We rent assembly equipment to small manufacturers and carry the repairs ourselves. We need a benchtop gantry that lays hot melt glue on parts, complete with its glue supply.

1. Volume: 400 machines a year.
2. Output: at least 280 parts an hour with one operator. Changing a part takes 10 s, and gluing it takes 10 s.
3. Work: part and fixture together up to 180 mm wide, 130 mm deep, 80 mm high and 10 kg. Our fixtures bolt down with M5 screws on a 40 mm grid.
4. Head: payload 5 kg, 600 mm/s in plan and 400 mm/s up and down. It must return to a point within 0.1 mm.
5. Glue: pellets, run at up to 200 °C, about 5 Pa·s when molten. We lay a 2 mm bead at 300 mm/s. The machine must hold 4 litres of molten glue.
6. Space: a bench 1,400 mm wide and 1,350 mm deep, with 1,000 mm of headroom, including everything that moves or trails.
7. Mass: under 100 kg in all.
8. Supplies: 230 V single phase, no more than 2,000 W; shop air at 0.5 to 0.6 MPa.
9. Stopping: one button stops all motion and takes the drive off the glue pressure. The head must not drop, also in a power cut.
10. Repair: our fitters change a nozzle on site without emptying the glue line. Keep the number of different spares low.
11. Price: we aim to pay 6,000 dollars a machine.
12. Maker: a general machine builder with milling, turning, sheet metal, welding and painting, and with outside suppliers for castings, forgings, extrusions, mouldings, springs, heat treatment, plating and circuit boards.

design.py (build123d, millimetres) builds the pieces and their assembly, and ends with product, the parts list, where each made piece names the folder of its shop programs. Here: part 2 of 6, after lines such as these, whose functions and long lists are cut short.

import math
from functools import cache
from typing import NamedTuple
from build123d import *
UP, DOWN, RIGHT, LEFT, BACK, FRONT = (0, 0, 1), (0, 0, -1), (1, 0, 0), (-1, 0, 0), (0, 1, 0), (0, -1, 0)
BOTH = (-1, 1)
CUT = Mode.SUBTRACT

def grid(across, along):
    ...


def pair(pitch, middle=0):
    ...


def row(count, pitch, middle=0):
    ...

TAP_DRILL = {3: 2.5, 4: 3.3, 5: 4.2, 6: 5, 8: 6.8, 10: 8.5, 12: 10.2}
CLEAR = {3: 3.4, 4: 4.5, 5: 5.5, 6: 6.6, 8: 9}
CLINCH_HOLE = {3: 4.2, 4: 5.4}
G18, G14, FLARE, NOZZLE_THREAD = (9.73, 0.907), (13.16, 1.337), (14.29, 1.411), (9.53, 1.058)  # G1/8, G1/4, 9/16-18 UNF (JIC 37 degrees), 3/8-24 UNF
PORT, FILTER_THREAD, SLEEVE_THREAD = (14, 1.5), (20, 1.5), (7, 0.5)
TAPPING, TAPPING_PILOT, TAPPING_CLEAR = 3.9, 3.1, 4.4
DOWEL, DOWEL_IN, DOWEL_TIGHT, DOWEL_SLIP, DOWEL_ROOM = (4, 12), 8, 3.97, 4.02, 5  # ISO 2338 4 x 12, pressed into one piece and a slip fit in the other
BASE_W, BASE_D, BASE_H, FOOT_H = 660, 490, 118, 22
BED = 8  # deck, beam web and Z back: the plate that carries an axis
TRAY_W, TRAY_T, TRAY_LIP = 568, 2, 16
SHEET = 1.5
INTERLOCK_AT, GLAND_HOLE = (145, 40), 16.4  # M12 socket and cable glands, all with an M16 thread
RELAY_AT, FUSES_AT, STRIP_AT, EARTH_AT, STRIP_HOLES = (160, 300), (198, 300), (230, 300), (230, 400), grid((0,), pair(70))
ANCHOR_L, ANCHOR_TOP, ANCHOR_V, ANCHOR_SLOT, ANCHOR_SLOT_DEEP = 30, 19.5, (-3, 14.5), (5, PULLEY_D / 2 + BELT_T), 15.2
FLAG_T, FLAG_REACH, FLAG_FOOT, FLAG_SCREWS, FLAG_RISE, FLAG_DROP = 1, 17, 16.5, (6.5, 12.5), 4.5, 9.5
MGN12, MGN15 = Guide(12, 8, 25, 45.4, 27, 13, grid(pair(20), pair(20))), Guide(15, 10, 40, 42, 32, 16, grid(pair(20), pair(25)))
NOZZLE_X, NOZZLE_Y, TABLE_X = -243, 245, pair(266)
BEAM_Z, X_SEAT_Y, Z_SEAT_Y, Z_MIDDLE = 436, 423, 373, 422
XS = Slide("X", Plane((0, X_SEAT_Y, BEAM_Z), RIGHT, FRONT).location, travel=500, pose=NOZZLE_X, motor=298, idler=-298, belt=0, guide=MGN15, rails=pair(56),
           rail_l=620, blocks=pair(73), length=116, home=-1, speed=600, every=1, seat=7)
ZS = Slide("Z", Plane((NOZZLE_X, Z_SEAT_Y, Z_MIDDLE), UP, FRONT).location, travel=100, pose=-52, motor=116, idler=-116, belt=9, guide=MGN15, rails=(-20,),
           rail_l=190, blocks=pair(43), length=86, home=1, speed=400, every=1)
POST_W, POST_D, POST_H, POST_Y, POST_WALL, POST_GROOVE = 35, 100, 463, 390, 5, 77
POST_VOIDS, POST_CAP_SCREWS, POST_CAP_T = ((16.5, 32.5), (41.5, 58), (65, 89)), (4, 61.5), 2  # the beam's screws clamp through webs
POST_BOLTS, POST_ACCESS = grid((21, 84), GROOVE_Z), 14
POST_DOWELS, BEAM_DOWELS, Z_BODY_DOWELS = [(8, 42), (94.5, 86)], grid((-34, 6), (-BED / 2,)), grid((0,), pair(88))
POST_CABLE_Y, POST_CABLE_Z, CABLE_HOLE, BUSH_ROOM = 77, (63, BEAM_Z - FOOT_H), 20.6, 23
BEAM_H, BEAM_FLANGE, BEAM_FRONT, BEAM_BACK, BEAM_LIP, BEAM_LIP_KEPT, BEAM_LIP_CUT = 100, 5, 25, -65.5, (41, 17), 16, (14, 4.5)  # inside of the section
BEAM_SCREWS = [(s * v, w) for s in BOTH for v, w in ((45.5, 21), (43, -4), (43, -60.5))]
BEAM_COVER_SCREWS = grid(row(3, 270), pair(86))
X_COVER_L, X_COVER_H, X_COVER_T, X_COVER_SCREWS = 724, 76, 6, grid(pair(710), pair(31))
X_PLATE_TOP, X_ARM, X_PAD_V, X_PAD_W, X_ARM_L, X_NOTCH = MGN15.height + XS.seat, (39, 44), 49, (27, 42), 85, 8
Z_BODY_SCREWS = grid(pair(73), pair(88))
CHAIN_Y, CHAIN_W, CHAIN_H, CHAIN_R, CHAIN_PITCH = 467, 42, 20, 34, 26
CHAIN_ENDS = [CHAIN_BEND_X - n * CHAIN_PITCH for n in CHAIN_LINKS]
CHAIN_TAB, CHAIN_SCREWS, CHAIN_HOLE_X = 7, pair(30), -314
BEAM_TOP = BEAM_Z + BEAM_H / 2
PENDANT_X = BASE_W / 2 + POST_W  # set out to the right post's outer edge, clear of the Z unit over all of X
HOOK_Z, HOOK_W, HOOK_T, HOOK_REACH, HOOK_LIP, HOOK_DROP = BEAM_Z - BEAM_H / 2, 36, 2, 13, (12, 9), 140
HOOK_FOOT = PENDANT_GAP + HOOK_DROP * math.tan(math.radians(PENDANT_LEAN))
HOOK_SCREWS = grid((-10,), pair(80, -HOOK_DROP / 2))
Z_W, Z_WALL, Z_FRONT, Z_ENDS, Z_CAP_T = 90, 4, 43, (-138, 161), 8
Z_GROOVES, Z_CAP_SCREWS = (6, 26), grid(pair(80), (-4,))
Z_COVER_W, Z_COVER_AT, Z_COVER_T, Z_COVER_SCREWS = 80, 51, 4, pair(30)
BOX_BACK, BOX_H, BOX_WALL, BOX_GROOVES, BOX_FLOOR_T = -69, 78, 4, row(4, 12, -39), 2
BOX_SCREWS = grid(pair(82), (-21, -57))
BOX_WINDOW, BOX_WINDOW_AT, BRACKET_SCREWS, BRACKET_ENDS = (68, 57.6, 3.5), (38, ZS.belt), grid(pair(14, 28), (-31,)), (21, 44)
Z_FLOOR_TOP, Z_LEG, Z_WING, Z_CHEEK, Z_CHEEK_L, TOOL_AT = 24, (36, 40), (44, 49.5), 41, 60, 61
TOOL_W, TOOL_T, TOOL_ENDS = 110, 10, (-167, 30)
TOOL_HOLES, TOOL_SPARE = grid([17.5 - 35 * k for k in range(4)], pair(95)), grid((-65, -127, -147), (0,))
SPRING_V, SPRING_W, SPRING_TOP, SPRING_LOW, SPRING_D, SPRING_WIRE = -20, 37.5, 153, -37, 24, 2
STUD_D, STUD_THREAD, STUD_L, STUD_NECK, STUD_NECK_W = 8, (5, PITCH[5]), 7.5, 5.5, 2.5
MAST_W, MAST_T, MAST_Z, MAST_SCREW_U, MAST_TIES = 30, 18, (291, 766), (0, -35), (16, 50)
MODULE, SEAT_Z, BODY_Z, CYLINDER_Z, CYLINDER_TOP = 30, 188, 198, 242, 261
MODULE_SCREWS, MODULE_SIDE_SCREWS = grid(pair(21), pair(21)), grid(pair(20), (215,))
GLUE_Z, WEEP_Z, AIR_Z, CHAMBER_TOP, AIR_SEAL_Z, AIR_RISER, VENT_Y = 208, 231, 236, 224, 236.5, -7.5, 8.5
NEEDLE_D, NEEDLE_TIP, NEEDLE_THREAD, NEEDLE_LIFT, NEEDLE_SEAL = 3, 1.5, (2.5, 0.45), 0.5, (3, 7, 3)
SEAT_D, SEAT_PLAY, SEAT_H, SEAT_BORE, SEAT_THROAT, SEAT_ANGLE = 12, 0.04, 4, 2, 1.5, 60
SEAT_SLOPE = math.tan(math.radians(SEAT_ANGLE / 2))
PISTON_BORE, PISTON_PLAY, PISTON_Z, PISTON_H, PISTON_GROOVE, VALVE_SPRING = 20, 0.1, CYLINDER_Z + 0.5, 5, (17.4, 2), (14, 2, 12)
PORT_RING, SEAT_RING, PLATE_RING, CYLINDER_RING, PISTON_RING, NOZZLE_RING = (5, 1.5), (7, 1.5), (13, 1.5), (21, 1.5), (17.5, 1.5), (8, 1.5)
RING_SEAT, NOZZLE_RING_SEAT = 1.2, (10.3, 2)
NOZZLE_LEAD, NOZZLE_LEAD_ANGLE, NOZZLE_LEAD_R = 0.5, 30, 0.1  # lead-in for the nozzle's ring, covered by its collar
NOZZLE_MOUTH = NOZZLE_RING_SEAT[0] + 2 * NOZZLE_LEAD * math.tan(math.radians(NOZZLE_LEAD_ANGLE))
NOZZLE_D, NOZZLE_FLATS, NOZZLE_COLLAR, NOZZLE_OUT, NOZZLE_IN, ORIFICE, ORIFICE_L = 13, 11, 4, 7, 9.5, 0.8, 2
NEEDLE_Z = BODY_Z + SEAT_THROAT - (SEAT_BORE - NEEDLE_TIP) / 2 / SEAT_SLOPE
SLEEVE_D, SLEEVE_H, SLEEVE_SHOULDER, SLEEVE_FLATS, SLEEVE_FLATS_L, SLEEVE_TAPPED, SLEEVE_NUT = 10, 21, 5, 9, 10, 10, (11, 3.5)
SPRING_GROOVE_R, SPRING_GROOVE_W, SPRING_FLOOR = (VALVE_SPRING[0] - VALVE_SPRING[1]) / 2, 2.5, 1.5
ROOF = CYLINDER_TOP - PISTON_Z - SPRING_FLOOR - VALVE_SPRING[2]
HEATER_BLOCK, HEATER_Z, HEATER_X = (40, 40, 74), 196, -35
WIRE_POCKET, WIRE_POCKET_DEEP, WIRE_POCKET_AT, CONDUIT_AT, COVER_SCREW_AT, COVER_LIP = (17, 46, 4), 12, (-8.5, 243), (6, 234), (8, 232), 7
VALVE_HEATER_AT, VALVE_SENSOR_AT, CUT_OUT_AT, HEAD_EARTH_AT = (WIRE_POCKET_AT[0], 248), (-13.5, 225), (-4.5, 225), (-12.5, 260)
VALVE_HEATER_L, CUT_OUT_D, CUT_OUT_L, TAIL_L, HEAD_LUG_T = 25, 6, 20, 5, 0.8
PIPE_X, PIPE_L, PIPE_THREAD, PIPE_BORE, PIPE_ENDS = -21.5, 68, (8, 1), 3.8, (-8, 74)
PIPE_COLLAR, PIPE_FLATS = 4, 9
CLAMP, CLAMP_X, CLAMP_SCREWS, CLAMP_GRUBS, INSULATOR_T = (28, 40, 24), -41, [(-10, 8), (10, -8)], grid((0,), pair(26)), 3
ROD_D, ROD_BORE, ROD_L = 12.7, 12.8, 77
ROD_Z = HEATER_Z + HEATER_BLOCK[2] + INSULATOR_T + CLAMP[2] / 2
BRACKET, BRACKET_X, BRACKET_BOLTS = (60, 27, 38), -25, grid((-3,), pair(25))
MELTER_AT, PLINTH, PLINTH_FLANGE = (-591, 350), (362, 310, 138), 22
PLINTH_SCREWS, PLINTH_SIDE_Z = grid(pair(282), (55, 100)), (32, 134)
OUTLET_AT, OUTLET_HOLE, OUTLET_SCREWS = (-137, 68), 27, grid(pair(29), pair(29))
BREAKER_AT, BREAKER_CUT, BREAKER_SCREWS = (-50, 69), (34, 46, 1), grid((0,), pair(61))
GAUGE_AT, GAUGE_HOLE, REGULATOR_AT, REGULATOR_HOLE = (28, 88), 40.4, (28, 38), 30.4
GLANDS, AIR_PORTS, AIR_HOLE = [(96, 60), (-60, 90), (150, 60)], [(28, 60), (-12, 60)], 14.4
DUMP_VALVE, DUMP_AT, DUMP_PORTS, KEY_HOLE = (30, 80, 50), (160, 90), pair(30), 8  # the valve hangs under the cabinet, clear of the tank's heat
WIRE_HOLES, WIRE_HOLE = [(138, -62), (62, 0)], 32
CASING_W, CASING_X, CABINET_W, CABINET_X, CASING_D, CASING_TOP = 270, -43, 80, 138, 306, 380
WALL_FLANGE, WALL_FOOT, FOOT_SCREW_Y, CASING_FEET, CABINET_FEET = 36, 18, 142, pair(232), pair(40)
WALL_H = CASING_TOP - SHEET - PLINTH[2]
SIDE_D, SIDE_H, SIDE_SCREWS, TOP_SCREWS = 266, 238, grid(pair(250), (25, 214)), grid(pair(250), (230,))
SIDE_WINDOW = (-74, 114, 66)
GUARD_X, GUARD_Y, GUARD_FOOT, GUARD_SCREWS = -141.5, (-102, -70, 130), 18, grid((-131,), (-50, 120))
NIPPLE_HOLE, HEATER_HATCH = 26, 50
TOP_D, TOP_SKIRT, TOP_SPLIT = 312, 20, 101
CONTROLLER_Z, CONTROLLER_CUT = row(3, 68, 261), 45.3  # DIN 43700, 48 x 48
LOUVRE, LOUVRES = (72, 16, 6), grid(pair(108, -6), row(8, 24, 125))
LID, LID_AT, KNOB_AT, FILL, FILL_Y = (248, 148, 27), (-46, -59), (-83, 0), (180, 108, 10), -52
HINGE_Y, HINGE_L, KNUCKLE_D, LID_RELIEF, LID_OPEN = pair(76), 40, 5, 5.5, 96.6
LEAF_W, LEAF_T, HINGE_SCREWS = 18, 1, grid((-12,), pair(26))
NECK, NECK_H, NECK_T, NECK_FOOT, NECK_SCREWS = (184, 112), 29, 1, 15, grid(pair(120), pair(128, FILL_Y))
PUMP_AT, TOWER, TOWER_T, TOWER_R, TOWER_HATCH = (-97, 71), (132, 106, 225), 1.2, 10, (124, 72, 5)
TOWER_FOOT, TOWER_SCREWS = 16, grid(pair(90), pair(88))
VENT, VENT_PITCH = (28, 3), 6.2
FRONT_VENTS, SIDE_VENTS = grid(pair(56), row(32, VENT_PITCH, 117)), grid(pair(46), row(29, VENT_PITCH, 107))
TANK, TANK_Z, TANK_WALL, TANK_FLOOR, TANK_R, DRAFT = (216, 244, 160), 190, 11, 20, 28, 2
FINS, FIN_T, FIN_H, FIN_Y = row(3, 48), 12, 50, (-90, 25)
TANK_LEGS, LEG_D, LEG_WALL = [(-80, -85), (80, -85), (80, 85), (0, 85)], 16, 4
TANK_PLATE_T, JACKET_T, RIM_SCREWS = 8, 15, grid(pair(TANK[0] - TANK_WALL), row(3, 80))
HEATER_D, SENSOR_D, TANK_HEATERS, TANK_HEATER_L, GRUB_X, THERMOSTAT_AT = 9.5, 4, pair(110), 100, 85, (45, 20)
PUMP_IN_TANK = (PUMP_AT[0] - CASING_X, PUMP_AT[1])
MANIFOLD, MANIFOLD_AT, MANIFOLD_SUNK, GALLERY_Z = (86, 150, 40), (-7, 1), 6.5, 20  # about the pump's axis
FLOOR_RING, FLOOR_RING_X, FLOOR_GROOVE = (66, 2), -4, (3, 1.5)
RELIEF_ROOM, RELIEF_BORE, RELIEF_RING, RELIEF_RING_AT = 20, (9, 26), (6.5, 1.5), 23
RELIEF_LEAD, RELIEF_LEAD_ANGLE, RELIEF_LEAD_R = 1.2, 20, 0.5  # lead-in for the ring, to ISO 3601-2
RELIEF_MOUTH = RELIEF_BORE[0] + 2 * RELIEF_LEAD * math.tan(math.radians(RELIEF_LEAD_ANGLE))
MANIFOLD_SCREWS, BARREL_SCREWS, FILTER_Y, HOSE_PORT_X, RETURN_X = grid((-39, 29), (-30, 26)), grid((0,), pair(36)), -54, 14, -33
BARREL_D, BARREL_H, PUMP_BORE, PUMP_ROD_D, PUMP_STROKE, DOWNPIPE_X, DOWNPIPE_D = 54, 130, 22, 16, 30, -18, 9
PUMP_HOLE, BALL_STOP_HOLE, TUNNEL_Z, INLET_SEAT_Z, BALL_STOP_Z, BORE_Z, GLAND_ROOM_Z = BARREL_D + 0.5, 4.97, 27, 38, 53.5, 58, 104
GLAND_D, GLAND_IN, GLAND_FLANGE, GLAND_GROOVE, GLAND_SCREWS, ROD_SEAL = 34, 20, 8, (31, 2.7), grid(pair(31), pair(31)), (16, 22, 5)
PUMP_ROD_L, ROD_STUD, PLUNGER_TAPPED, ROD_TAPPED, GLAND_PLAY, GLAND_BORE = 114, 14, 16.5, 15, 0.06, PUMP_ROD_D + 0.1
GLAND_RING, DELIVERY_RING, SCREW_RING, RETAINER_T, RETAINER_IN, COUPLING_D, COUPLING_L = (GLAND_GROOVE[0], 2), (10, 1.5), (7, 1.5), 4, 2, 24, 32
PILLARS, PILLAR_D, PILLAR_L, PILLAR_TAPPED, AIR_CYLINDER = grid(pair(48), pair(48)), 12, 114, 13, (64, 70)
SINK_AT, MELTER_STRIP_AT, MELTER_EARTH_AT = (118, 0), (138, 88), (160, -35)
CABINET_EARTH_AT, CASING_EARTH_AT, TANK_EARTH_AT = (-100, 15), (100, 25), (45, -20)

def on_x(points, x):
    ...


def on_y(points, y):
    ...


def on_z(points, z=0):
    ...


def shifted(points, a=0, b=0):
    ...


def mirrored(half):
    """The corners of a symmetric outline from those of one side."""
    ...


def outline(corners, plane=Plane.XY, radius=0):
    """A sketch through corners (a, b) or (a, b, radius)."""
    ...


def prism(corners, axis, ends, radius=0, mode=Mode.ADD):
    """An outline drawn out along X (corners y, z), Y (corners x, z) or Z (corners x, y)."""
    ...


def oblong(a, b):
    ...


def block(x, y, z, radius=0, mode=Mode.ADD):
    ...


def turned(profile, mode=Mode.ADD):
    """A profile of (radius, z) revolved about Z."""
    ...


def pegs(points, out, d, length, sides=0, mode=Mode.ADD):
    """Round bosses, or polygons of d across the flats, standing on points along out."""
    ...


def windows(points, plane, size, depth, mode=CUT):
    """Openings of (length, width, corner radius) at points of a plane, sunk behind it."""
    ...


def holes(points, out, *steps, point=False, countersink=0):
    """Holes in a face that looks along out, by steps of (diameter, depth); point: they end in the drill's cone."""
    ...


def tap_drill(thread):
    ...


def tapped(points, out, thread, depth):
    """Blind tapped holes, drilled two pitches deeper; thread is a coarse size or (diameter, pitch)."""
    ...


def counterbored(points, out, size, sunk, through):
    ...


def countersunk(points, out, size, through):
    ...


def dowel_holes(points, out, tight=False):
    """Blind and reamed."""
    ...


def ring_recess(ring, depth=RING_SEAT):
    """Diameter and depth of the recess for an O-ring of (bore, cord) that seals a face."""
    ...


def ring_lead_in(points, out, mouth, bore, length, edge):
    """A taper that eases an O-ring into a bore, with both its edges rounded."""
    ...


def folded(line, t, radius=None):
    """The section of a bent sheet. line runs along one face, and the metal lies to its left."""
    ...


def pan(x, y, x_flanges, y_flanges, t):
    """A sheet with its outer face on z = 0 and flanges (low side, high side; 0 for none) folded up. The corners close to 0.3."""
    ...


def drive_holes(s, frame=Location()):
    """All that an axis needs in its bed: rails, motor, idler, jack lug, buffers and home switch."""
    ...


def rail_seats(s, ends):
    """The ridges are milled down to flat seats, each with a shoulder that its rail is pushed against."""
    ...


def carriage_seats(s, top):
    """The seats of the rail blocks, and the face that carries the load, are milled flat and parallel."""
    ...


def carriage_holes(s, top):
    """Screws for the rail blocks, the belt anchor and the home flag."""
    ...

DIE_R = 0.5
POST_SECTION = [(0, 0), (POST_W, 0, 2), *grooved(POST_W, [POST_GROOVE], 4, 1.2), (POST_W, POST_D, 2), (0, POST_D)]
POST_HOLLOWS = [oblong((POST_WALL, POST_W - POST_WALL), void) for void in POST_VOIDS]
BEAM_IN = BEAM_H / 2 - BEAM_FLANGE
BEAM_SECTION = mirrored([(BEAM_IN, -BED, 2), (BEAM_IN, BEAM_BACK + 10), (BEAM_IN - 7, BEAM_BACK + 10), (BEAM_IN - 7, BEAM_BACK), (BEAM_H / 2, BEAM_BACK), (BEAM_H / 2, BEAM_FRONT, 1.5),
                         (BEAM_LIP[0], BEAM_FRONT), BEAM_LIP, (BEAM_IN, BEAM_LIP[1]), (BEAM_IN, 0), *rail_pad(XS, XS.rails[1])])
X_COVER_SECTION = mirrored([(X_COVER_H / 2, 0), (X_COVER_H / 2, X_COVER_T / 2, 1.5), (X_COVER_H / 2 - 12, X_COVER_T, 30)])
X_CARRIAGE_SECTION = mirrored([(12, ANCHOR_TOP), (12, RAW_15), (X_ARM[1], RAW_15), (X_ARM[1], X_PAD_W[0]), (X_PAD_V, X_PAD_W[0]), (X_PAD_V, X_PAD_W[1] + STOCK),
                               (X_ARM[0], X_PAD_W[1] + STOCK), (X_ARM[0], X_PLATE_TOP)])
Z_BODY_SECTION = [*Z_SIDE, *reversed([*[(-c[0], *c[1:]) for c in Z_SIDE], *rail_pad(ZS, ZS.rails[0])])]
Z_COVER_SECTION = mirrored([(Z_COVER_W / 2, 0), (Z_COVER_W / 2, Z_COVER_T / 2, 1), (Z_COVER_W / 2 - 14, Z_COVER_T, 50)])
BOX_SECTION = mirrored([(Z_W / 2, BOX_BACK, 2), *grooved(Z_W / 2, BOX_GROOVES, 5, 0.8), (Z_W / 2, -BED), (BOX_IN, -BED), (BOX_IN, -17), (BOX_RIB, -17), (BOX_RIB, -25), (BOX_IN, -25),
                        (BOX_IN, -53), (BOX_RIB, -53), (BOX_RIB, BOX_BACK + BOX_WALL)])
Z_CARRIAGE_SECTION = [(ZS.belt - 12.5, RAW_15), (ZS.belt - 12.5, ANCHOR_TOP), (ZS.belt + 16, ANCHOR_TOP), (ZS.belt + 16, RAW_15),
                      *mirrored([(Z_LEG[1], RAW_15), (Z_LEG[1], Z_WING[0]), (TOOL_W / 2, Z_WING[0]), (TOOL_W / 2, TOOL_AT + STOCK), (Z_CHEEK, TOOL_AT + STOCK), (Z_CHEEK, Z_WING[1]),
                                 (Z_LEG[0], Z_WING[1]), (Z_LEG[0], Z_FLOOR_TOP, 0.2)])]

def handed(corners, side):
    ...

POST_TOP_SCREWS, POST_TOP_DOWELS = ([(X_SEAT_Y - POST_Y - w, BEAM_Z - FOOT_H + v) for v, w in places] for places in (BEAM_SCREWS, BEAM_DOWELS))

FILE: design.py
def make_post(side):
    """side is 1 at the right and -1 at the left; the inner face is x = 0."""
    out, inward = (side, 0, 0), (-side, 0, 0)
    with BuildPart() as post:
        prism(handed(POST_SECTION, side), "Z", (0, POST_H), DIE_R)
        for hollow in POST_HOLLOWS:
            prism(handed(hollow, side), "Z", (0, POST_H), DIE_R, CUT)
        holes(on_x(POST_BOLTS, side * POST_W), out, (POST_ACCESS, POST_W - POST_WALL), (CLEAR[8], POST_W))
        holes(on_x(POST_TOP_SCREWS, side * POST_W), out, (CLEAR[4], POST_W))
        dowel_holes(on_x(POST_DOWELS + POST_TOP_DOWELS, 0), inward, tight=True)
        tapped([(x - side * BASE_W / 2, 0, BEAM_Z - FOOT_H + v) for x, v in X_COVER_SCREWS if x * side > 0], FRONT, 4, 8)
        tapped(on_z(grid((side * POST_W / 2,), POST_CAP_SCREWS), POST_H), UP, 3, 8)
        if side < 0:
            for z, d in zip(POST_CABLE_Z, (BUSH_ROOM, CABLE_HOLE)):
                holes([(0, POST_CABLE_Y, z)], inward, (d, POST_WALL + 1))
        else:
            tapped(on_y(shifted(HOOK_SCREWS, PENDANT_X - BASE_W / 2, HOOK_Z - FOOT_H), 0), FRONT, 4, 8)
    return post.part


def make_post_cap():
    with BuildPart() as cap:
        block(pair(POST_W), (0, POST_D), (0, POST_CAP_T), 2)
        holes(on_z(grid((0,), POST_CAP_SCREWS), POST_CAP_T), UP, (CLEAR[3], POST_CAP_T))
    return cap.part


def make_beam():
    with BuildPart() as beam:
        prism(BEAM_SECTION, "X", pair(BASE_W), DIE_R)
        for side in BOTH:  # the front screw ribs are cleared along the carriage's way
            block(pair(BASE_W - 2 * BEAM_LIP_KEPT), (side * (BEAM_IN - BEAM_LIP_CUT[0]), side * BEAM_IN), (BEAM_LIP[1] - 1, BEAM_FRONT), BEAM_LIP_CUT[1], CUT)
            tapped(on_x(BEAM_SCREWS, side * BASE_W / 2), (side, 0, 0), 4, 11.2)
            dowel_holes(on_x(BEAM_DOWELS, side * BASE_W / 2), (side, 0, 0))
        rail_seats(XS, pair(BASE_W))
        drive_holes(XS)
        holes(on_z(BEAM_COVER_SCREWS, BEAM_BACK), DOWN, (3, 7), (TAP_DRILL[3], 8), point=True)
        holes(on_y(grid((CHAIN_ENDS[0] - CHAIN_TAB,), pair(CHAIN_SCREWS[1] - CHAIN_SCREWS[0], X_SEAT_Y - CHAIN_Y)), BEAM_H / 2), BACK, (4, 12))
        holes([(CHAIN_HOLE_X, BEAM_H / 2, X_SEAT_Y - CHAIN_Y)], BACK, (CABLE_HOLE, BEAM_FLANGE + 1))
    return beam.part


def make_beam_back():
    with BuildPart() as cover:
        block(pair(BASE_W - 1), pair(BEAM_H), (0, SHEET), 1)
        holes(on_z(BEAM_COVER_SCREWS, SHEET), UP, (CLEAR[3], SHEET))
        windows(grid(pair(48, 240), row(7, 8)), Plane.XY.offset(SHEET), (40, 4, 2), SHEET)
    return cover.part


def make_x_cover():
    with BuildPart() as cover:
        prism(X_COVER_SECTION, "X", pair(X_COVER_L), DIE_R)
        holes(on_z(X_COVER_SCREWS, X_COVER_T), UP, (CLEAR[4], X_COVER_T))
    return cover.part


X_NOTCH_U = pair(XS.blocks[1] - XS.blocks[0] - 20)
ANCHOR_POCKET, ANCHOR_POCKET_V = (ANCHOR_L + 8, 12, 3.5), 10


def make_x_carriage():
    """. Its arms reach forward above and below the cover."""
    with BuildPart() as carriage:
        prism(X_CARRIAGE_SECTION, "X", pair(XS.length), DIE_R)
        carriage_seats(XS, X_PAD_W[1])
        for side, u in zip(BOTH, X_NOTCH_U):
            block((side * X_ARM_L / 2, side * XS.length / 2), pair(BEAM_H), (X_PLATE_TOP, X_PAD_W[1]), mode=CUT)
            block(pair(X_NOTCH, u), pair(BEAM_H), (X_PLATE_TOP, X_PAD_W[1]), mode=CUT)
        windows([(0, ANCHOR_POCKET_V)], Plane.XY.offset(ANCHOR_TOP), ANCHOR_POCKET, ANCHOR_TOP - MGN15.height)
        carriage_holes(XS, X_PLATE_TOP)
        tapped(on_z(Z_BODY_SCREWS, X_PAD_W[1]), UP, 4, 10)
        dowel_holes(on_z(Z_BODY_DOWELS, X_PAD_W[1]), UP, tight=True)
    return carriage.part


def make_pendant_hook():
    """A strip on the right post's front: its tongue, z = 0, carries the pendant's handle, and its foot backs the keypad"""
    low = -HOOK_DROP - HOOK_T
    with BuildPart() as hook:
        prism(folded([(-HOOK_FOOT, low), (0, low), (0, 0), (-HOOK_REACH, 0), (-HOOK_REACH - HOOK_LIP[0], HOOK_LIP[1])], HOOK_T), "X", pair(HOOK_W))
        holes(on_y(HOOK_SCREWS, -HOOK_T), FRONT, (CLEAR[4], HOOK_T))
    return hook.part


# ================================================================ Z unit
Z_BODY_HOLES, Z_DOWEL_HOLES = ([(BEAM_Z - Z_MIDDLE + v, u) for u, v in places] for places in (Z_BODY_SCREWS, Z_BODY_DOWELS))


def make_z_body():
    with BuildPart() as body:
        prism(Z_BODY_SECTION, "X", Z_ENDS, DIE_R)
        rail_seats(ZS, Z_ENDS)
        drive_holes(ZS)
        holes(on_z(Z_DOWEL_HOLES), UP, (DOWEL_SLIP, BED))
        counterbored(on_z(Z_BODY_HOLES), UP, 4, 4.4, BED)
        holes([(SPRING_TOP, SPRING_V, 0)], UP, (STUD_THREAD[0], BED))
        for end, u in zip(BOTH, Z_ENDS):
            tapped(on_x(Z_CAP_SCREWS, u), (end, 0, 0), 3, 9)
    return body.part


def make_z_cap(top):
    """The black plate at each end of the housing; the top one also closes the motor box. Its outer face is z = Z_CAP_T."""
    with BuildPart() as cap:
        prism(mirrored([(Z_W / 2, BOX_BACK if top else -BED, 2), (Z_W / 2, Z_FRONT, 3), (Z_COVER_W / 2, Z_FRONT + 2, 4.5), (Z_COVER_W / 2, Z_COVER_AT, 1)]), "Z", (0, Z_CAP_T))
        countersunk(on_z(Z_CAP_SCREWS + top * BOX_SCREWS, Z_CAP_T), UP, 3, Z_CAP_T)
        tapped(on_y(grid(Z_COVER_SCREWS, (Z_CAP_T / 2,)), Z_COVER_AT), BACK, 3, 8)
    return cap.part


Z_COVER_HOLES = grid((Z_ENDS[0] - Z_CAP_T / 2, Z_ENDS[1] + Z_CAP_T / 2), Z_COVER_SCREWS)


def make_z_cover():
    with BuildPart() as cover:
        prism(Z_COVER_SECTION, "X", (Z_ENDS[0] - Z_CAP_T, Z_ENDS[1] + Z_CAP_T), DIE_R)
        countersunk(on_z(Z_COVER_HOLES, Z_COVER_T), UP, 3, Z_COVER_T)
    return cover.part


def make_motor_box():
    with BuildPart() as box:
        prism(BOX_SECTION, "X", (0, BOX_H), DIE_R)
        tapped(on_x(BOX_SCREWS, 0), LEFT, 3, 9)
        tapped(on_x(BOX_SCREWS, BOX_H), RIGHT, 3, 9)
        holes(on_z(BRACKET_SCREWS, BOX_BACK), DOWN, (4, BOX_WALL))
        windows([BOX_WINDOW_AT], Plane.XY.offset(BOX_BACK + BOX_WALL), BOX_WINDOW, BOX_WALL)  # for the motor's rear end and the cables above it
    return box.part


def make_box_floor():
    with BuildPart() as floor:
        block(pair(Z_W), (BOX_BACK, -BED - 0.2), (0, BOX_FLOOR_T), 2)
        holes(on_z(BOX_SCREWS, BOX_FLOOR_T), UP, (CLEAR[3], BOX_FLOOR_T))
    return floor.part


BOX_Z, CHAIN_UPPER_Z = Z_MIDDLE + Z_ENDS[1] - BOX_H, BEAM_TOP + 2 * CHAIN_R
BOX_REAR_Y = Z_SEAT_Y - BOX_BACK


def make_chain_bracket():
    """. Its shelf, z = 0, carries the moving end of the drag chain behind the motor box."""
    with BuildPart() as bracket:
        prism(folded([(CHAIN_Y + CHAIN_W / 2 + 2 - BOX_REAR_Y, 0), (0, 0), (0, -36)], TRAY_T), "X", BRACKET_ENDS)
        holes([(-v, 0, BOX_Z + u - CHAIN_UPPER_Z) for u, v in BRACKET_SCREWS], FRONT, (CLEAR[4], TRAY_T))
        holes([(CHAIN_ENDS[1] - CHAIN_TAB - NOZZLE_X, CHAIN_Y + y - BOX_REAR_Y, 0) for y in CHAIN_SCREWS], UP, (CLINCH_HOLE[4], TRAY_T))
    return bracket.part

def make_z_carriage():
    with BuildPart() as carriage:
        prism(Z_CARRIAGE_SECTION, "X", pair(ZS.length), DIE_R)
        carriage_seats(ZS, TOOL_AT)
        for end in BOTH:
            block((end * Z_CHEEK_L / 2, end * ZS.length / 2), pair(TOOL_W), (Z_FLOOR_TOP, TOOL_AT), mode=CUT)
        carriage_holes(ZS, Z_FLOOR_TOP)
        tapped(on_z(TOOL_HOLES[:4], TOOL_AT), UP, 5, 10)
        holes([(SPRING_LOW, SPRING_V, Z_FLOOR_TOP)], UP, (STUD_THREAD[0], Z_FLOOR_TOP - MGN15.height))
    return carriage.part


def make_spring_post(reach):
    """. The spring's hook lies in the neck, reach above the shoulder."""
    (low, high), top = pair(STUD_NECK_W, reach), reach + 3.5
    with BuildPart() as post:
        pegs([(0, 0, 0)], UP, STUD_D, top, sides=6)
        turned(oblong((STUD_NECK / 2, STUD_D), (low, high)), CUT)
        turned([(0, -STUD_L), *threaded_end(STUD_THREAD, 0, -STUD_L), (0, 0)])
    return post.part


def make_coil(outer, wire, length):
    with BuildPart() as coil:
        turned(oblong((outer / 2 - wire, outer / 2), (0, length)))
    return coil.part


BALANCE_L = SPRING_TOP - ZS.pose - SPRING_LOW - STUD_D
CARRIAGE_Z = Z_MIDDLE + ZS.pose


def make_tool_plate():
    with BuildPart() as plate:
        block(TOOL_ENDS, pair(TOOL_W), (0, TOOL_T), 1)
        counterbored(on_z(TOOL_HOLES, TOOL_T), UP, 5, 5.5, TOOL_T)
        holes(on_z(TOOL_SPARE, TOOL_T), UP, (4, TOOL_T))
        holes([(ROD_Z + z - CARRIAGE_Z, -x, TOOL_T) for x, z in BRACKET_BOLTS], UP, (5, TOOL_T))
        tapped(on_y(grid(MAST_SCREW_U, (TOOL_T / 2,)), TOOL_W / 2), BACK, 5, 12)
    return plate.part


MAST_HOLES = [(TOOL_T / 2, CARRIAGE_Z + u - MAST_Z[0]) for u in MAST_SCREW_U]


def make_mast():
    high = MAST_Z[1] - MAST_Z[0]
    with BuildPart() as mast:
        prism([(0, 0), (0, high), (-MAST_W, high), (-MAST_W, MAST_W)], "Y", (0, MAST_T))
        holes(on_x(MAST_HOLES, -MAST_W), LEFT, (CLEAR[5], MAST_W))
        holes([(-MAST_W / 2, 0, high - z) for z in MAST_TIES], FRONT, (CLEAR[6], MAST_T))  # for the hose's ties
    return mast.part


# ================================================================ glue valve
def make_valve_bracket():
    """The rod's axis is at z = 0; x is measured from the needle."""
    width, deep, high = BRACKET
    with BuildPart() as bracket:
        prism(oblong(pair(width, BRACKET_X), pair(high)), "Y", (-deep, 0), 1)
        holes([(CLAMP_X, -deep, 0)], FRONT, (ROD_BORE, deep))
        counterbored(on_y(BRACKET_BOLTS, -deep), FRONT, 5, 6, deep)
        holes([(CLAMP_X, y, high / 2) for y in pair(13, -deep / 2)], UP, (5, high / 2))
    return bracket.part


def make_valve_rod():
    with BuildPart() as rod:
        pegs([(0, 0, 0)], UP, ROD_D, ROD_L)
    return rod.part


def make_rod_clamp():
    width, deep, high = CLAMP
    with BuildPart() as clamp:
        block(pair(width), pair(deep), (0, high), 1)
        holes([(0, -deep / 2, high / 2)], FRONT, (ROD_BORE, deep))
        holes(on_z(CLAMP_SCREWS, high), UP, (CLEAR[4], high))
        holes(on_z(CLAMP_GRUBS, high), UP, (5, high / 2))
    return clamp.part


def make_insulator():
    with BuildPart() as insulator:
        block(pair(CLAMP[0]), pair(CLAMP[1]), (0, INSULATOR_T), 1)
        holes(on_z(CLAMP_SCREWS, INSULATOR_T), UP, (CLEAR[4], INSULATOR_T))
    return insulator.part


def make_heater_block():
    """Glue crosses it low down and air high up."""
    width, deep, high = HEATER_BLOCK
    x, floor = WIRE_POCKET_AT[0], WIRE_POCKET_DEEP - deep / 2
    heater, sensor, cut_out, earth = on_y(shifted([VALVE_HEATER_AT, VALVE_SENSOR_AT, CUT_OUT_AT, HEAD_EARTH_AT], 0, -HEATER_Z), floor)
    with BuildPart() as body:
        block(pair(width), pair(deep), (0, high))
        windows([(x, WIRE_POCKET_AT[1] - HEATER_Z)], Plane.XZ.offset(deep / 2), WIRE_POCKET, WIRE_POCKET_DEEP)
        holes([heater], FRONT, (HEATER_D + 0.1, VALVE_HEATER_L))
        holes([sensor], FRONT, (SENSOR_D + 0.1, VALVE_HEATER_L))
        holes([cut_out], FRONT, (CUT_OUT_D + 0.1, CUT_OUT_L))
        tapped([earth], FRONT, 3, 7)  # masked from the anodising, with the lug's seat
        holes([(x, floor, CONDUIT_AT[1] - HEATER_Z)], FRONT, (6.5, CONDUIT_AT[0] - floor + 4), point=True)
        holes([(-width / 2, CONDUIT_AT[0], CONDUIT_AT[1] - HEATER_Z)], LEFT, (G18[0], 7), (tap_drill(G18), 13))
        holes([(-width / 2, 0, GLUE_Z - HEATER_Z)], LEFT, (PORT[0], 11), (tap_drill(PORT), 30), (4.2, width))
        holes([(PIPE_X - HEATER_X, 0, high)], UP, (PIPE_THREAD[0], 10), (tap_drill(PIPE_THREAD), 12), (4.2, HEATER_Z + high - AIR_Z + 2), point=True)
        holes([(width / 2, 0, AIR_Z - HEATER_Z)], RIGHT, (2.6, width / 2 + HEATER_X - PIPE_X))
        tapped(on_x(shifted(MODULE_SIDE_SCREWS, 0, -HEATER_Z), width / 2), RIGHT, 3, 7)
        tapped(on_z(shifted(CLAMP_SCREWS, CLAMP_X - HEATER_X), high), UP, 4, 9)
        tapped([(COVER_SCREW_AT[0], -deep / 2, COVER_SCREW_AT[1] - HEATER_Z)], FRONT, 3, 6)
    return body.part


PIPE_HEAD = [(G18[0] / 2, PIPE_ENDS[1] - 0.5), (G18[0] / 2 - 0.5, PIPE_ENDS[1])]


def make_air_pipe():
    """It carries the solenoid valve clear of the heat. It is tightened onto its collar by the flats; the solenoid is set on it with thread locker."""
    shank, collar = PIPE_THREAD[0] / 2, G18[0] / 2
    with BuildPart() as pipe:
        turned([(PIPE_BORE / 2, PIPE_ENDS[0]), *threaded_end(PIPE_THREAD, 0, PIPE_ENDS[0]), (collar, 0), (collar, PIPE_COLLAR), (shank, PIPE_COLLAR), (shank, PIPE_L), (collar, PIPE_L),
                *PIPE_HEAD, (PIPE_BORE / 2, PIPE_ENDS[1])])
        for side in BOTH:
            block((side * PIPE_FLATS / 2, side * G18[0]), pair(G18[0]), (0, PIPE_COLLAR), mode=CUT)
    return pipe.part


def make_heater_cover():
    """Its lip laps the block's side, so that it cannot swivel on its screw."""
    half = HEATER_BLOCK[0] / 2
    edge = -half - FLAG_T
    with BuildPart() as cover:
        prism(folded([(edge, -COVER_LIP), (edge, 0), (half, 0)], FLAG_T), "Y", (0, HEATER_BLOCK[2]))
        holes([(COVER_SCREW_AT[0], COVER_SCREW_AT[1] - HEATER_Z, FLAG_T)], UP, (CLEAR[3], FLAG_T))
    return cover.part


def make_valve_body():
    """Seat and glue chamber below, air seal above, and a weep hole between them."""
    high, side = CYLINDER_Z - BODY_Z, MODULE / 2
    ring = ring_recess(PORT_RING)
    with BuildPart() as body:
        block(pair(MODULE), pair(MODULE), (0, high))
        holes([(0, 0, 0)], DOWN, ring_recess(PLATE_RING), (SEAT_D, SEAT_H), ring_recess(SEAT_RING, SEAT_H + RING_SEAT), (NEEDLE_SEAL[1], CHAMBER_TOP - BODY_Z))
        holes([(0, 0, high)], UP, ring_recess(CYLINDER_RING), (NEEDLE_SEAL[1], CYLINDER_Z - AIR_SEAL_Z), (NEEDLE_D + 0.1, high))
        holes([(-side, 0, GLUE_Z - BODY_Z)], LEFT, ring, (4.2, side))
        holes([(-side, 0, AIR_Z - BODY_Z)], LEFT, ring, (2.6, side + AIR_RISER + 1), point=True)
        holes([(AIR_RISER, 0, high)], UP, (2.5, CYLINDER_Z - AIR_Z + 2), point=True)
        holes([(side, 0, WEEP_Z - BODY_Z)], RIGHT, (3.5, side))
        holes(on_x(shifted(MODULE_SIDE_SCREWS, 0, -BODY_Z), side), RIGHT, (CLEAR[3], MODULE))
        tapped(on_z(MODULE_SCREWS, high), UP, 3, 7)
        tapped(on_z(MODULE_SCREWS), DOWN, 3, 9)
    return body.part


def make_valve_cylinder():
    high = CYLINDER_TOP - CYLINDER_Z
    with BuildPart() as cap:
        block(pair(MODULE), pair(MODULE), (0, high), 1)
        holes([(0, 0, 0)], DOWN, (PISTON_BORE, high - ROOF), (SLEEVE_THREAD[0], high), countersink=PISTON_BORE + 1)
        holes(on_z(MODULE_SCREWS, high), UP, (CLEAR[3], high))
        holes([(0, VENT_Y, high)], UP, (2, ROOF))  # vents the spring's room
    return cap.part


SEAT_CONE = [(SEAT_BORE / 2, SEAT_THROAT), (SEAT_BORE / 2 + (SEAT_H - SEAT_THROAT) * SEAT_SLOPE, SEAT_H)]
SEAT_RIM = [((SEAT_D - SEAT_PLAY) / 2 - 0.3, SEAT_H), ((SEAT_D - SEAT_PLAY) / 2, SEAT_H - 0.3)]


def make_valve_seat():
    """. It stays shut in the body when the nozzle is unscrewed."""
    with BuildPart() as seat:
        turned([(SEAT_BORE / 2, 0), *SEAT_CONE, *SEAT_RIM, (SEAT_RIM[1][0], 0)])
    return seat.part


def make_seat_plate():
    high = BODY_Z - SEAT_Z
    with BuildPart() as plate:
        block(pair(MODULE), pair(MODULE), (0, high), 1)
        holes([(0, 0, high)], UP, (NOZZLE_THREAD[0], high))
        holes([(0, 0, 0)], DOWN, NOZZLE_RING_SEAT)
        ring_lead_in([(0, 0, 0)], DOWN, NOZZLE_MOUTH, NOZZLE_RING_SEAT[0], NOZZLE_LEAD, NOZZLE_LEAD_R)
        holes(on_z(MODULE_SCREWS, high), UP, (CLEAR[3], high))
    return plate.part


NOZZLE_BORE_END, NOZZLE_CONE = ORIFICE_L - NOZZLE_OUT, (SEAT_BORE - ORIFICE) / 2 / math.tan(math.radians(59))
NOZZLE_TIP = [(4, -NOZZLE_COLLAR), (1.2, -NOZZLE_OUT)]


def relief(thread):
    """Diameter and width of the groove in which a thread ends."""
    return round(thread[0] - 1.5 * thread[1], 1), math.ceil(1.5 * thread[1])


def threaded_end(thread, shoulder, tip):
    """Profile of a male thread from its tip to its shoulder, with a lead-in and a relief."""
    r, lead, (root, width) = thread[0] / 2, math.copysign(round(thread[1] / 2, 1), shoulder - tip), relief(thread)
    start = shoulder - math.copysign(width, lead)
    return [(r - abs(lead), tip), (r, tip + lead), (r, start), (root / 2, start), (root / 2, shoulder)]


def make_nozzle():
    with BuildPart() as nozzle:
        turned([(SEAT_BORE / 2, NOZZLE_IN), *threaded_end(NOZZLE_THREAD, 0, NOZZLE_IN), (NOZZLE_D / 2, 0), (NOZZLE_D / 2, -NOZZLE_COLLAR), *NOZZLE_TIP,
                (ORIFICE / 2, -NOZZLE_OUT), (ORIFICE / 2, NOZZLE_BORE_END - NOZZLE_CONE), (SEAT_BORE / 2, NOZZLE_BORE_END)])
        block(pair(NOZZLE_D + 2), pair(NOZZLE_FLATS), (-NOZZLE_OUT, NOZZLE_IN), mode=Mode.INTERSECT)
    return nozzle.part


NEEDLE_L, NEEDLE_CONE = PISTON_Z - NEEDLE_Z, (NEEDLE_D - NEEDLE_TIP) / 2 / SEAT_SLOPE


def make_needle():
    with BuildPart() as needle:
        turned([(0, NEEDLE_L + PISTON_H), *threaded_end(NEEDLE_THREAD, NEEDLE_L, NEEDLE_L + PISTON_H), (NEEDLE_D / 2, NEEDLE_L), (NEEDLE_D / 2, NEEDLE_CONE), (NEEDLE_TIP / 2, 0), (0, 0)])
    return needle.part


def make_valve_piston():
    """The spring stands in the groove in its top."""
    bore, (hub, rim) = NEEDLE_THREAD[0] / 2, pair(SPRING_GROOVE_W, SPRING_GROOVE_R)
    outer, root, (low, high) = (PISTON_BORE - PISTON_PLAY) / 2, PISTON_GROOVE[0] / 2, pair(PISTON_GROOVE[1], PISTON_H / 2)
    with BuildPart() as piston:
        turned([(bore, 0), (outer, 0), (outer, low), (root, low), (root, high), (outer, high), (outer, PISTON_H), (bore, PISTON_H)])
        turned(oblong((hub, rim), (SPRING_FLOOR, PISTON_H)), CUT)
    return piston.part


def make_adjuster_sleeve():
    with BuildPart() as sleeve:
        turned([(2, -ROOF), *threaded_end(SLEEVE_THREAD, SLEEVE_SHOULDER, -ROOF), (SLEEVE_D / 2, SLEEVE_SHOULDER), (SLEEVE_D / 2, SLEEVE_H), (2, SLEEVE_H)])
        holes([(0, 0, -ROOF)], DOWN, (4.2, SLEEVE_H + ROOF - SLEEVE_TAPPED))
        for side in BOTH:
            block(pair(SLEEVE_D), (side * SLEEVE_FLATS / 2, side * SLEEVE_D), (SLEEVE_H - SLEEVE_FLATS_L, SLEEVE_H), mode=CUT)
    return sleeve.part


# ================================================================ melter: sheet metal
def make_plinth():
    (width, deep, high), bend = PLINTH, 2 * SHEET + 0.5
    front = Plane.XZ.offset(deep / 2)
    with BuildPart() as plinth:
        prism(folded([(deep / 2, 0), (deep / 2, high), (-deep / 2, high), (-deep / 2, 0)], SHEET), "X", pair(width - 2 * bend))
        block(pair(width), pair(deep - 2 * bend), (high - SHEET, high))
        for s in BOTH:
            line = [(width / 2, deep / 2 - PLINTH_FLANGE), (width / 2, deep / 2), (-width / 2, deep / 2), (-width / 2, deep / 2 - PLINTH_FLANGE)]
            prism(folded([(s * x, s * y) for x, y in line], SHEET), "Z", (0, high - bend - 1))
        for s in BOTH:
            holes(on_x(PLINTH_SCREWS, s * width / 2), (s, 0, 0), (TAPPING_CLEAR, SHEET))
        for at, d in ((OUTLET_AT, OUTLET_HOLE), (GAUGE_AT, GAUGE_HOLE), (REGULATOR_AT, REGULATOR_HOLE)):
            holes(on_y([at], -deep / 2), FRONT, (d, SHEET))
        holes(on_y(shifted(OUTLET_SCREWS, *OUTLET_AT), -deep / 2), FRONT, (2.3, SHEET))
        holes(on_y(shifted(BREAKER_SCREWS, *BREAKER_AT), -deep / 2), FRONT, (CLEAR[3], SHEET))
        windows([BREAKER_AT], front, BREAKER_CUT, SHEET)
        holes(on_y(GLANDS, deep / 2), BACK, (GLAND_HOLE, SHEET))
        holes(on_y(AIR_PORTS, deep / 2), BACK, (AIR_HOLE, SHEET))
        holes(on_z(WIRE_HOLES, high), UP, (WIRE_HOLE, SHEET))
        holes(on_z(shifted(TANK_LEGS, CASING_X), high), UP, (CLEAR[6], SHEET))
        holes(on_z([*WALL_SCREWS, *SINK_SCREWS, MELTER_EARTH_AT], high), UP, (TAPPING_CLEAR, SHEET))
        holes(on_z([*shifted(STRIP_HOLES, *MELTER_STRIP_AT), *shifted(STRIP_HOLES, *DUMP_AT), *GUARD_SCREWS], high), UP, (TAPPING_PILOT, SHEET))
        holes(on_z(shifted(BARREL_SCREWS, *PUMP_AT), high), UP, (KEY_HOLE, SHEET))  # a key frees the pump through these, and it lifts out of the tank
    return plinth.part


def make_plinth_tray():
    """Both sides of the plinth, and a floor that shuts in the mains wiring."""
    half, deep, (low, high) = PLINTH[0] / 2 - SHEET, PLINTH[1] - 8, PLINTH_SIDE_Z
    with BuildPart() as tray:
        prism(folded([(-half, high), (-half, low), (half, low), (half, high)], SHEET), "Y", pair(deep))
        windows([(REGULATOR_AT[0], -deep / 2)], Plane.XY.offset(low + SHEET), (42, 94, 2), SHEET)
        holes(on_x(PLINTH_SCREWS, half), RIGHT, (TAPPING_PILOT, 2 * half))
    return tray.part


WALL_SCREWS = grid([CASING_X + x for x in CASING_FEET] + [CABINET_X + x for x in CABINET_FEET], pair(2 * FOOT_SCREW_Y))
SINK_SCREWS = shifted(grid((0,), pair(30)), *SINK_AT)
GALLERY_HEIGHT = TANK_Z - MANIFOLD[2] + GALLERY_Z
HEATER_HATCHES = grid(TANK_HEATERS, (TANK_Z + TANK_FLOOR / 2 - PLINTH[2] - 14,))
HINGES_AT = shifted(grid((LID[0] / 2,), HINGE_Y), *LID_AT)


def make_wall(width, feet, controllers=False, hose=False):
    """Front or rear of the casing or the cabinet, lying on its outer face with y upward."""
    with BuildPart() as wall:
        pan(pair(width), (0, WALL_H), (WALL_FLANGE, WALL_FLANGE), (WALL_FOOT, 0), SHEET)
        for side in BOTH:
            holes([(side * width / 2, z, CASING_D / 2 - y) for y, z in SIDE_SCREWS + TOP_SCREWS if y > 0], (side, 0, 0), (TAPPING_PILOT, SHEET))
        holes([(x, 0, CASING_D / 2 - FOOT_SCREW_Y) for x in feet], FRONT, (TAPPING_PILOT, SHEET))
        if controllers:
            windows([(0, z - PLINTH[2]) for z in CONTROLLER_Z], Plane.XY.offset(SHEET), (CONTROLLER_CUT, CONTROLLER_CUT, 0.5), SHEET)
        if hose:
            holes([(PUMP_AT[0] + HOSE_PORT_X - CASING_X, GALLERY_HEIGHT - PLINTH[2], SHEET)], UP, (NIPPLE_HOLE, SHEET))
            holes(on_z([CASING_EARTH_AT], SHEET), UP, (CLEAR[4], SHEET))
    return wall.part


def louvre_hood(drop):
    length, width, high = LOUVRE
    with BuildPart() as hood:
        prism([(-width / 2, -drop), (width / 2, -drop), (-width / 2, high - drop)], "X", pair(length))
        prism(mirrored([(length / 2, -drop), (length / 2 - high, high - drop)]), "Y", pair(width), mode=Mode.INTERSECT)
    return hood.part


def make_side_panel(outer=True, window=False, louvres=False):
    """A flat side, with x toward the rear and y upward: the casing's has the manifold's window, the cabinet's the louvres, the partition neither."""
    near, far, high = SIDE_WINDOW
    with BuildPart() as panel:
        notch = [(near, 0), (near, high, 3), (far, high, 3), (far, 0)] if window else []
        prism([(-SIDE_D / 2, 0), *notch, (SIDE_D / 2, 0), (SIDE_D / 2, SIDE_H), (-SIDE_D / 2, SIDE_H)], "Z", (0, SHEET))
        holes(on_z(SIDE_SCREWS + outer * TOP_SCREWS, SHEET), UP, (TAPPING_CLEAR, SHEET))
        if not outer:
            holes(on_z([CABINET_EARTH_AT], SHEET), UP, (CLEAR[4], SHEET))
            holes(on_z(HEATER_HATCHES, SHEET), UP, (HEATER_HATCH, SHEET))  # each heater comes out through one, and a key reaches its set screw
        if louvres:
            outside, inside = louvre_hood(0), louvre_hood(SHEET)
            with Locations(*on_z(LOUVRES, SHEET)):
                add(outside)
                add(inside, mode=CUT)
    return panel.part


CASING_LEFT, CABINET_RIGHT = CASING_X - CASING_W / 2, CABINET_X + CABINET_W / 2


def make_top(casing):
    """Top of the casing or the cabinet, lying on its outer face with y toward the front."""
    edge, side = (CASING_LEFT - 2 * SHEET, -1) if casing else (CABINET_RIGHT + 2 * SHEET, 1)
    with BuildPart() as top:
        pan(sorted((edge, TOP_SPLIT + 0.2 * side)), pair(TOP_D), (TOP_SKIRT, 0)[::-side], (TOP_SKIRT, TOP_SKIRT), SHEET)
        holes([(edge, y, CASING_TOP - PLINTH[2] - z) for y, z in TOP_SCREWS], (side, 0, 0), (TAPPING_CLEAR, SHEET))
        if casing:  # openings under the lid and the pump cover
            windows([(CASING_X, -FILL_Y)], Plane.XY.offset(SHEET), (NECK[0] + 5, NECK[1] + 5, 3), SHEET)
            holes([(x + a, -y - b, SHEET) for x, y in HINGES_AT for a, b in HINGE_SCREWS], UP, (CLEAR[3], SHEET))
            windows([(PUMP_AT[0], -PUMP_AT[1])], Plane.XY.offset(SHEET), TOWER_HATCH, SHEET)
            holes(on_z(shifted(TOWER_SCREWS, PUMP_AT[0], -PUMP_AT[1]), SHEET), UP, (TAPPING_CLEAR, SHEET))
    return top.part


def make_lid():
    """Its right flange and the corners beside it are cut back for the hinges."""
    (width, deep, high), corner = LID, LID[0] / 2 - SHEET
    with BuildPart() as lid:
        pan(pair(width), pair(deep), (high, high - LID_RELIEF), (high, high), SHEET)
        prism([(corner, high - LID_RELIEF), (corner, high), (corner - LID_RELIEF, high)], "Y", pair(deep), mode=CUT)
        holes(on_z([KNOB_AT], SHEET), UP, (CLEAR[8], SHEET))
    return lid.part


def make_manifold_guard():
    """. It stands round the manifold behind the side window, and shuts off the wiring under the tank."""
    (front, foot, rear), bend, step = GUARD_Y, 2 * SHEET + 0.5, PUMP_AT[1] + MANIFOLD_AT[1] - MANIFOLD[1] / 2 - 1
    high = TANK_Z - PLINTH[2] - 0.5
    low = high - MANIFOLD[2]
    with BuildPart() as guard:
        prism(folded([(GUARD_X, low), (GUARD_X, 0), (GUARD_X + GUARD_FOOT, 0)], SHEET), "Y", (foot, rear))
        prism([(front, bend), (rear, bend), (rear, low), (step, low), (step, high), (front, high)], "X", (GUARD_X, GUARD_X + SHEET))
        holes(on_z(GUARD_SCREWS, SHEET), UP, (TAPPING_CLEAR, SHEET))
    return guard.part


def make_pump_hood():
    width, deep, high = TOWER
    with BuildPart() as hood:
        prism(folded([(width / 2, 0), (width / 2, high), (-width / 2, high), (-width / 2, 0)], TOWER_T, TOWER_R), "Y", pair(deep))
        windows(SIDE_VENTS, Plane.YZ.offset(width / 2), (*VENT, 0), width)
    return hood.part


def make_pump_hood_end():
    """Welded into each end of the hood; it lies on its outer face with y upward."""
    half, high = TOWER[0] / 2 - TOWER_T, TOWER[2] - TOWER_T
    with BuildPart() as end:
        prism(folded([(0, TOWER_FOOT), (0, 0), (TOWER_FOOT, 0)], TOWER_T), "X", (-half, half))
        prism(mirrored([(half, TOWER_FOOT), (half, high, TOWER_R)]), "Z", (0, TOWER_T))
        windows(FRONT_VENTS, Plane.XY.offset(TOWER_T), (*VENT, 0), TOWER_T)
        holes([(x, 0, TOWER[1] / 2 - y) for x, y in TOWER_SCREWS if y > 0], FRONT, (TAPPING_PILOT, TOWER_T))
    return end.part


# ================================================================ melter: tank and pump
def drafted(size, radius, z, amount, at=(0, 0), mode=Mode.ADD):
    """A rounded rectangle drawn out from z, narrowing by the casting's draft."""
    less = abs(amount) * math.tan(math.radians(DRAFT))
    loft([outline(oblong(pair(size[0] - 2 * by, at[0]), pair(size[1] - 2 * by, at[1])), Plane.XY.offset(level), radius - by) for level, by in ((z, 0), (z + amount, less))], ruled=True, mode=mode)


def tank_rim(stock, inset=0):
    """Size, corner radius and height of the rim's outline."""
    grow = stock * math.tan(math.radians(DRAFT)) - inset
    return (TANK[0] + 2 * grow, TANK[1] + 2 * grow), TANK_R + grow, TANK[2] + stock


def tank_casting(stock=0):
    """The finned pot as cast, with stock on its floor and rim."""
    with BuildPart() as pot:
        drafted(*tank_rim(stock), -TANK[2] - 2 * stock)
        drafted(*tank_rim(stock, TANK_WALL), TANK_FLOOR - TANK[2] - stock, mode=CUT)
        for x in FINS:
            drafted((FIN_T, FIN_Y[1] - FIN_Y[0]), FIN_T / 2 - 1, TANK_FLOOR, FIN_H, (x, sum(FIN_Y) / 2))
        fillet(pot.edges().filter_by_position(Axis.Z, TANK_FLOOR - 0.1, TANK_FLOOR + 0.1), 4)
    return pot.part


TANK_SIDE = TANK[0] / 2 - (TANK[2] - TANK_FLOOR) * math.tan(math.radians(DRAFT))


def make_tank():
    with BuildPart() as tank:
        add(tank_casting())
        holes(on_z([PUMP_IN_TANK]), DOWN, (PUMP_HOLE, TANK_FLOOR + 1))
        holes([(PUMP_IN_TANK[0] + RETURN_X, PUMP_IN_TANK[1], 0)], DOWN, (4.2, TANK_FLOOR + 3))
        tapped(on_z(TANK_LEGS + shifted(MANIFOLD_SCREWS, *PUMP_IN_TANK)), DOWN, 6, 13)
        tapped(on_z([THERMOSTAT_AT, TANK_EARTH_AT]), DOWN, 4, 9)
        tapped(on_z(RIM_SCREWS, TANK[2]), UP, 5, 10)
        holes(on_x(grid(TANK_HEATERS, (TANK_FLOOR / 2,)), TANK_SIDE), RIGHT, (HEATER_D + 0.1, TANK_HEATER_L), point=True)
        holes([(TANK_SIDE, 0, TANK_FLOOR / 2)], RIGHT, (SENSOR_D + 0.1, 30), point=True)
        holes(on_z(grid((GRUB_X,), TANK_HEATERS)), DOWN, (4, TANK_FLOOR / 2))
        holes([(GRUB_X, 0, 0)], DOWN, (3, TANK_FLOOR / 2))
    return tank.part


def make_tank_leg():
    with BuildPart() as leg:
        turned(oblong((LEG_D / 2 - LEG_WALL, LEG_D / 2), (0, TANK_Z - PLINTH[2])))
    return leg.part


def make_tank_plate():
    """It closes the tank round the filling hatch and carries the air cylinder."""
    with BuildPart() as plate:
        block(pair(TANK[0] + 12), pair(TANK[1] + 12), (0, TANK_PLATE_T), TANK_R)
        windows([(0, FILL_Y)], Plane.XY.offset(TANK_PLATE_T), FILL, TANK_PLATE_T)
        countersunk(on_z(RIM_SCREWS, TANK_PLATE_T), UP, 5, TANK_PLATE_T)
        holes(on_z(shifted(PILLARS, *PUMP_IN_TANK), TANK_PLATE_T), UP, (CLEAR[6], TANK_PLATE_T))
        holes(on_z([PUMP_IN_TANK], TANK_PLATE_T), UP, (PUMP_ROD_D + 2, TANK_PLATE_T))
        holes(on_z(NECK_SCREWS, TANK_PLATE_T), UP, (4, TANK_PLATE_T))
    return plate.part

def make_filler_neck():
    """One of two thin halves that lead the pellets through the casing's top, and carry little heat up."""
    x, y, bend = NECK[0] / 2, NECK[1] / 2, 2 * NECK_T + 0.5
    with BuildPart() as neck:
        prism(folded([(-x, 0.15), (-x, y), (x, y), (x, 0.15)], NECK_T), "Z", (0, NECK_H))
        block(pair(NECK[0] - 8), pair(4 * NECK_T, y), (0, bend), mode=CUT)
        prism(folded([(y, 2 * bend), (y, 0), (y + NECK_FOOT, 0)], NECK_T), "X", pair(NECK[0] - 11))
        holes([(a, b - FILL_Y, NECK_T) for a, b in NECK_SCREWS if b > FILL_Y], UP, (CLEAR[4], NECK_T))
    return neck.part


def make_manifold():
    """From the pump through the filter to the hose; the relief valve spills back into the tank. It is heated by lying metal to metal on the tank's floor."""
    (left, right), (front, back), high = pair(MANIFOLD[0], MANIFOLD_AT[0]), pair(MANIFOLD[1], MANIFOLD_AT[1]), MANIFOLD[2]
    with BuildPart() as manifold:
        block((left, right), (front, back), (0, high), 2)
        holes([(DOWNPIPE_X, 0, high)], UP, ring_recess(DELIVERY_RING), (7.5, high - GALLERY_Z + 5), point=True)
        with BuildSketch(Plane((FLOOR_RING_X, 0, high))) as groove:
            inner, outer = pair(FLOOR_GROOVE[0], sum(FLOOR_RING) / 2)
            Circle(outer)
            Circle(inner, mode=CUT)
        extrude(groove.sketch, -FLOOR_GROOVE[1], mode=CUT)
        holes(on_z(BARREL_SCREWS, high), UP, ring_recess(SCREW_RING))
        holes([(DOWNPIPE_X, front, GALLERY_Z)], FRONT, (G18[0], 9.5), (tap_drill(G18), 5 - front), point=True)
        holes([(left, FILTER_Y, GALLERY_Z)], LEFT, (FILTER_THREAD[0], 13), (tap_drill(FILTER_THREAD), 16), (16.5, 52), (7, HOSE_PORT_X - left))
        holes([(HOSE_PORT_X, back, GALLERY_Z)], BACK, (PORT[0], 11), (tap_drill(PORT), back - FILTER_Y + 4), point=True)
        holes([(left, 0, GALLERY_Z)], LEFT, (PORT[0], 11), (tap_drill(PORT), RELIEF_ROOM), RELIEF_BORE, (4.2, DOWNPIPE_X - left))
        ring_lead_in([(left + RELIEF_ROOM, 0, GALLERY_Z)], LEFT, RELIEF_MOUTH, RELIEF_BORE[0], RELIEF_LEAD, RELIEF_LEAD_R)
        holes([(RETURN_X, 0, high)], UP, (4.2, high - GALLERY_Z))
        counterbored(on_z(MANIFOLD_SCREWS + BARREL_SCREWS), DOWN, 6, MANIFOLD_SUNK, high)
    return manifold.part


def make_pump_barrel():
    """Glue enters by the tunnel and the foot ball, passes the plunger, and goes down the side passage to the manifold."""
    with BuildPart() as barrel:
        turned([(0, 0), (BARREL_D / 2 - 0.5, 0), (BARREL_D / 2, 0.5), (BARREL_D / 2, BARREL_H - 0.5), (BARREL_D / 2 - 0.5, BARREL_H), (0, BARREL_H)])
        holes([(0, 0, BARREL_H)], UP, *[(d, BARREL_H - z) for d, z in BARREL_BORES], countersink=GLAND_D + 2)
        holes([(0, BARREL_D / 2, TUNNEL_Z)], BACK, (10.5, BARREL_D))
        holes([(0, BARREL_D / 2, BALL_STOP_Z)], BACK, (BALL_STOP_HOLE, BARREL_D))
        holes([(DOWNPIPE_X, 0, 0)], DOWN, (DOWNPIPE_D, GLAND_ROOM_Z + 1), point=True)
        tapped(on_z(BARREL_SCREWS), DOWN, 6, 13)
        tapped(on_z(GLAND_SCREWS, BARREL_H), UP, 4, 10)
    return barrel.part


BARREL_BORES = [(GLAND_D, GLAND_ROOM_Z), (PUMP_BORE, BORE_Z), (16, INLET_SEAT_Z), (8, TUNNEL_Z)]


ROD_SEAL_POCKET = [(ROD_SEAL[1] / 2 + 0.3, GLAND_FLANGE), (ROD_SEAL[1] / 2, GLAND_FLANGE - 0.6), (ROD_SEAL[1] / 2, GLAND_FLANGE - RETAINER_IN - ROD_SEAL[2] - 0.5)]
RETAINER_PILOT = ROD_SEAL[1] - GLAND_PLAY
RETAINER_OUTSIDE = [(RETAINER_PILOT / 2, -RETAINER_IN), (RETAINER_PILOT / 2, 0), (BARREL_D / 2, 0), (BARREL_D / 2, RETAINER_T)]


def make_seal_retainer():
    """Its pilot centres it in the gland, and backs the rod seal's heel close to the rod."""
    with BuildPart() as retainer:
        turned([(GLAND_BORE / 2, -RETAINER_IN), *RETAINER_OUTSIDE, (GLAND_BORE / 2, RETAINER_T)])
        holes(on_z(GLAND_SCREWS, RETAINER_T), UP, (CLEAR[4], RETAINER_T))
    return retainer.part
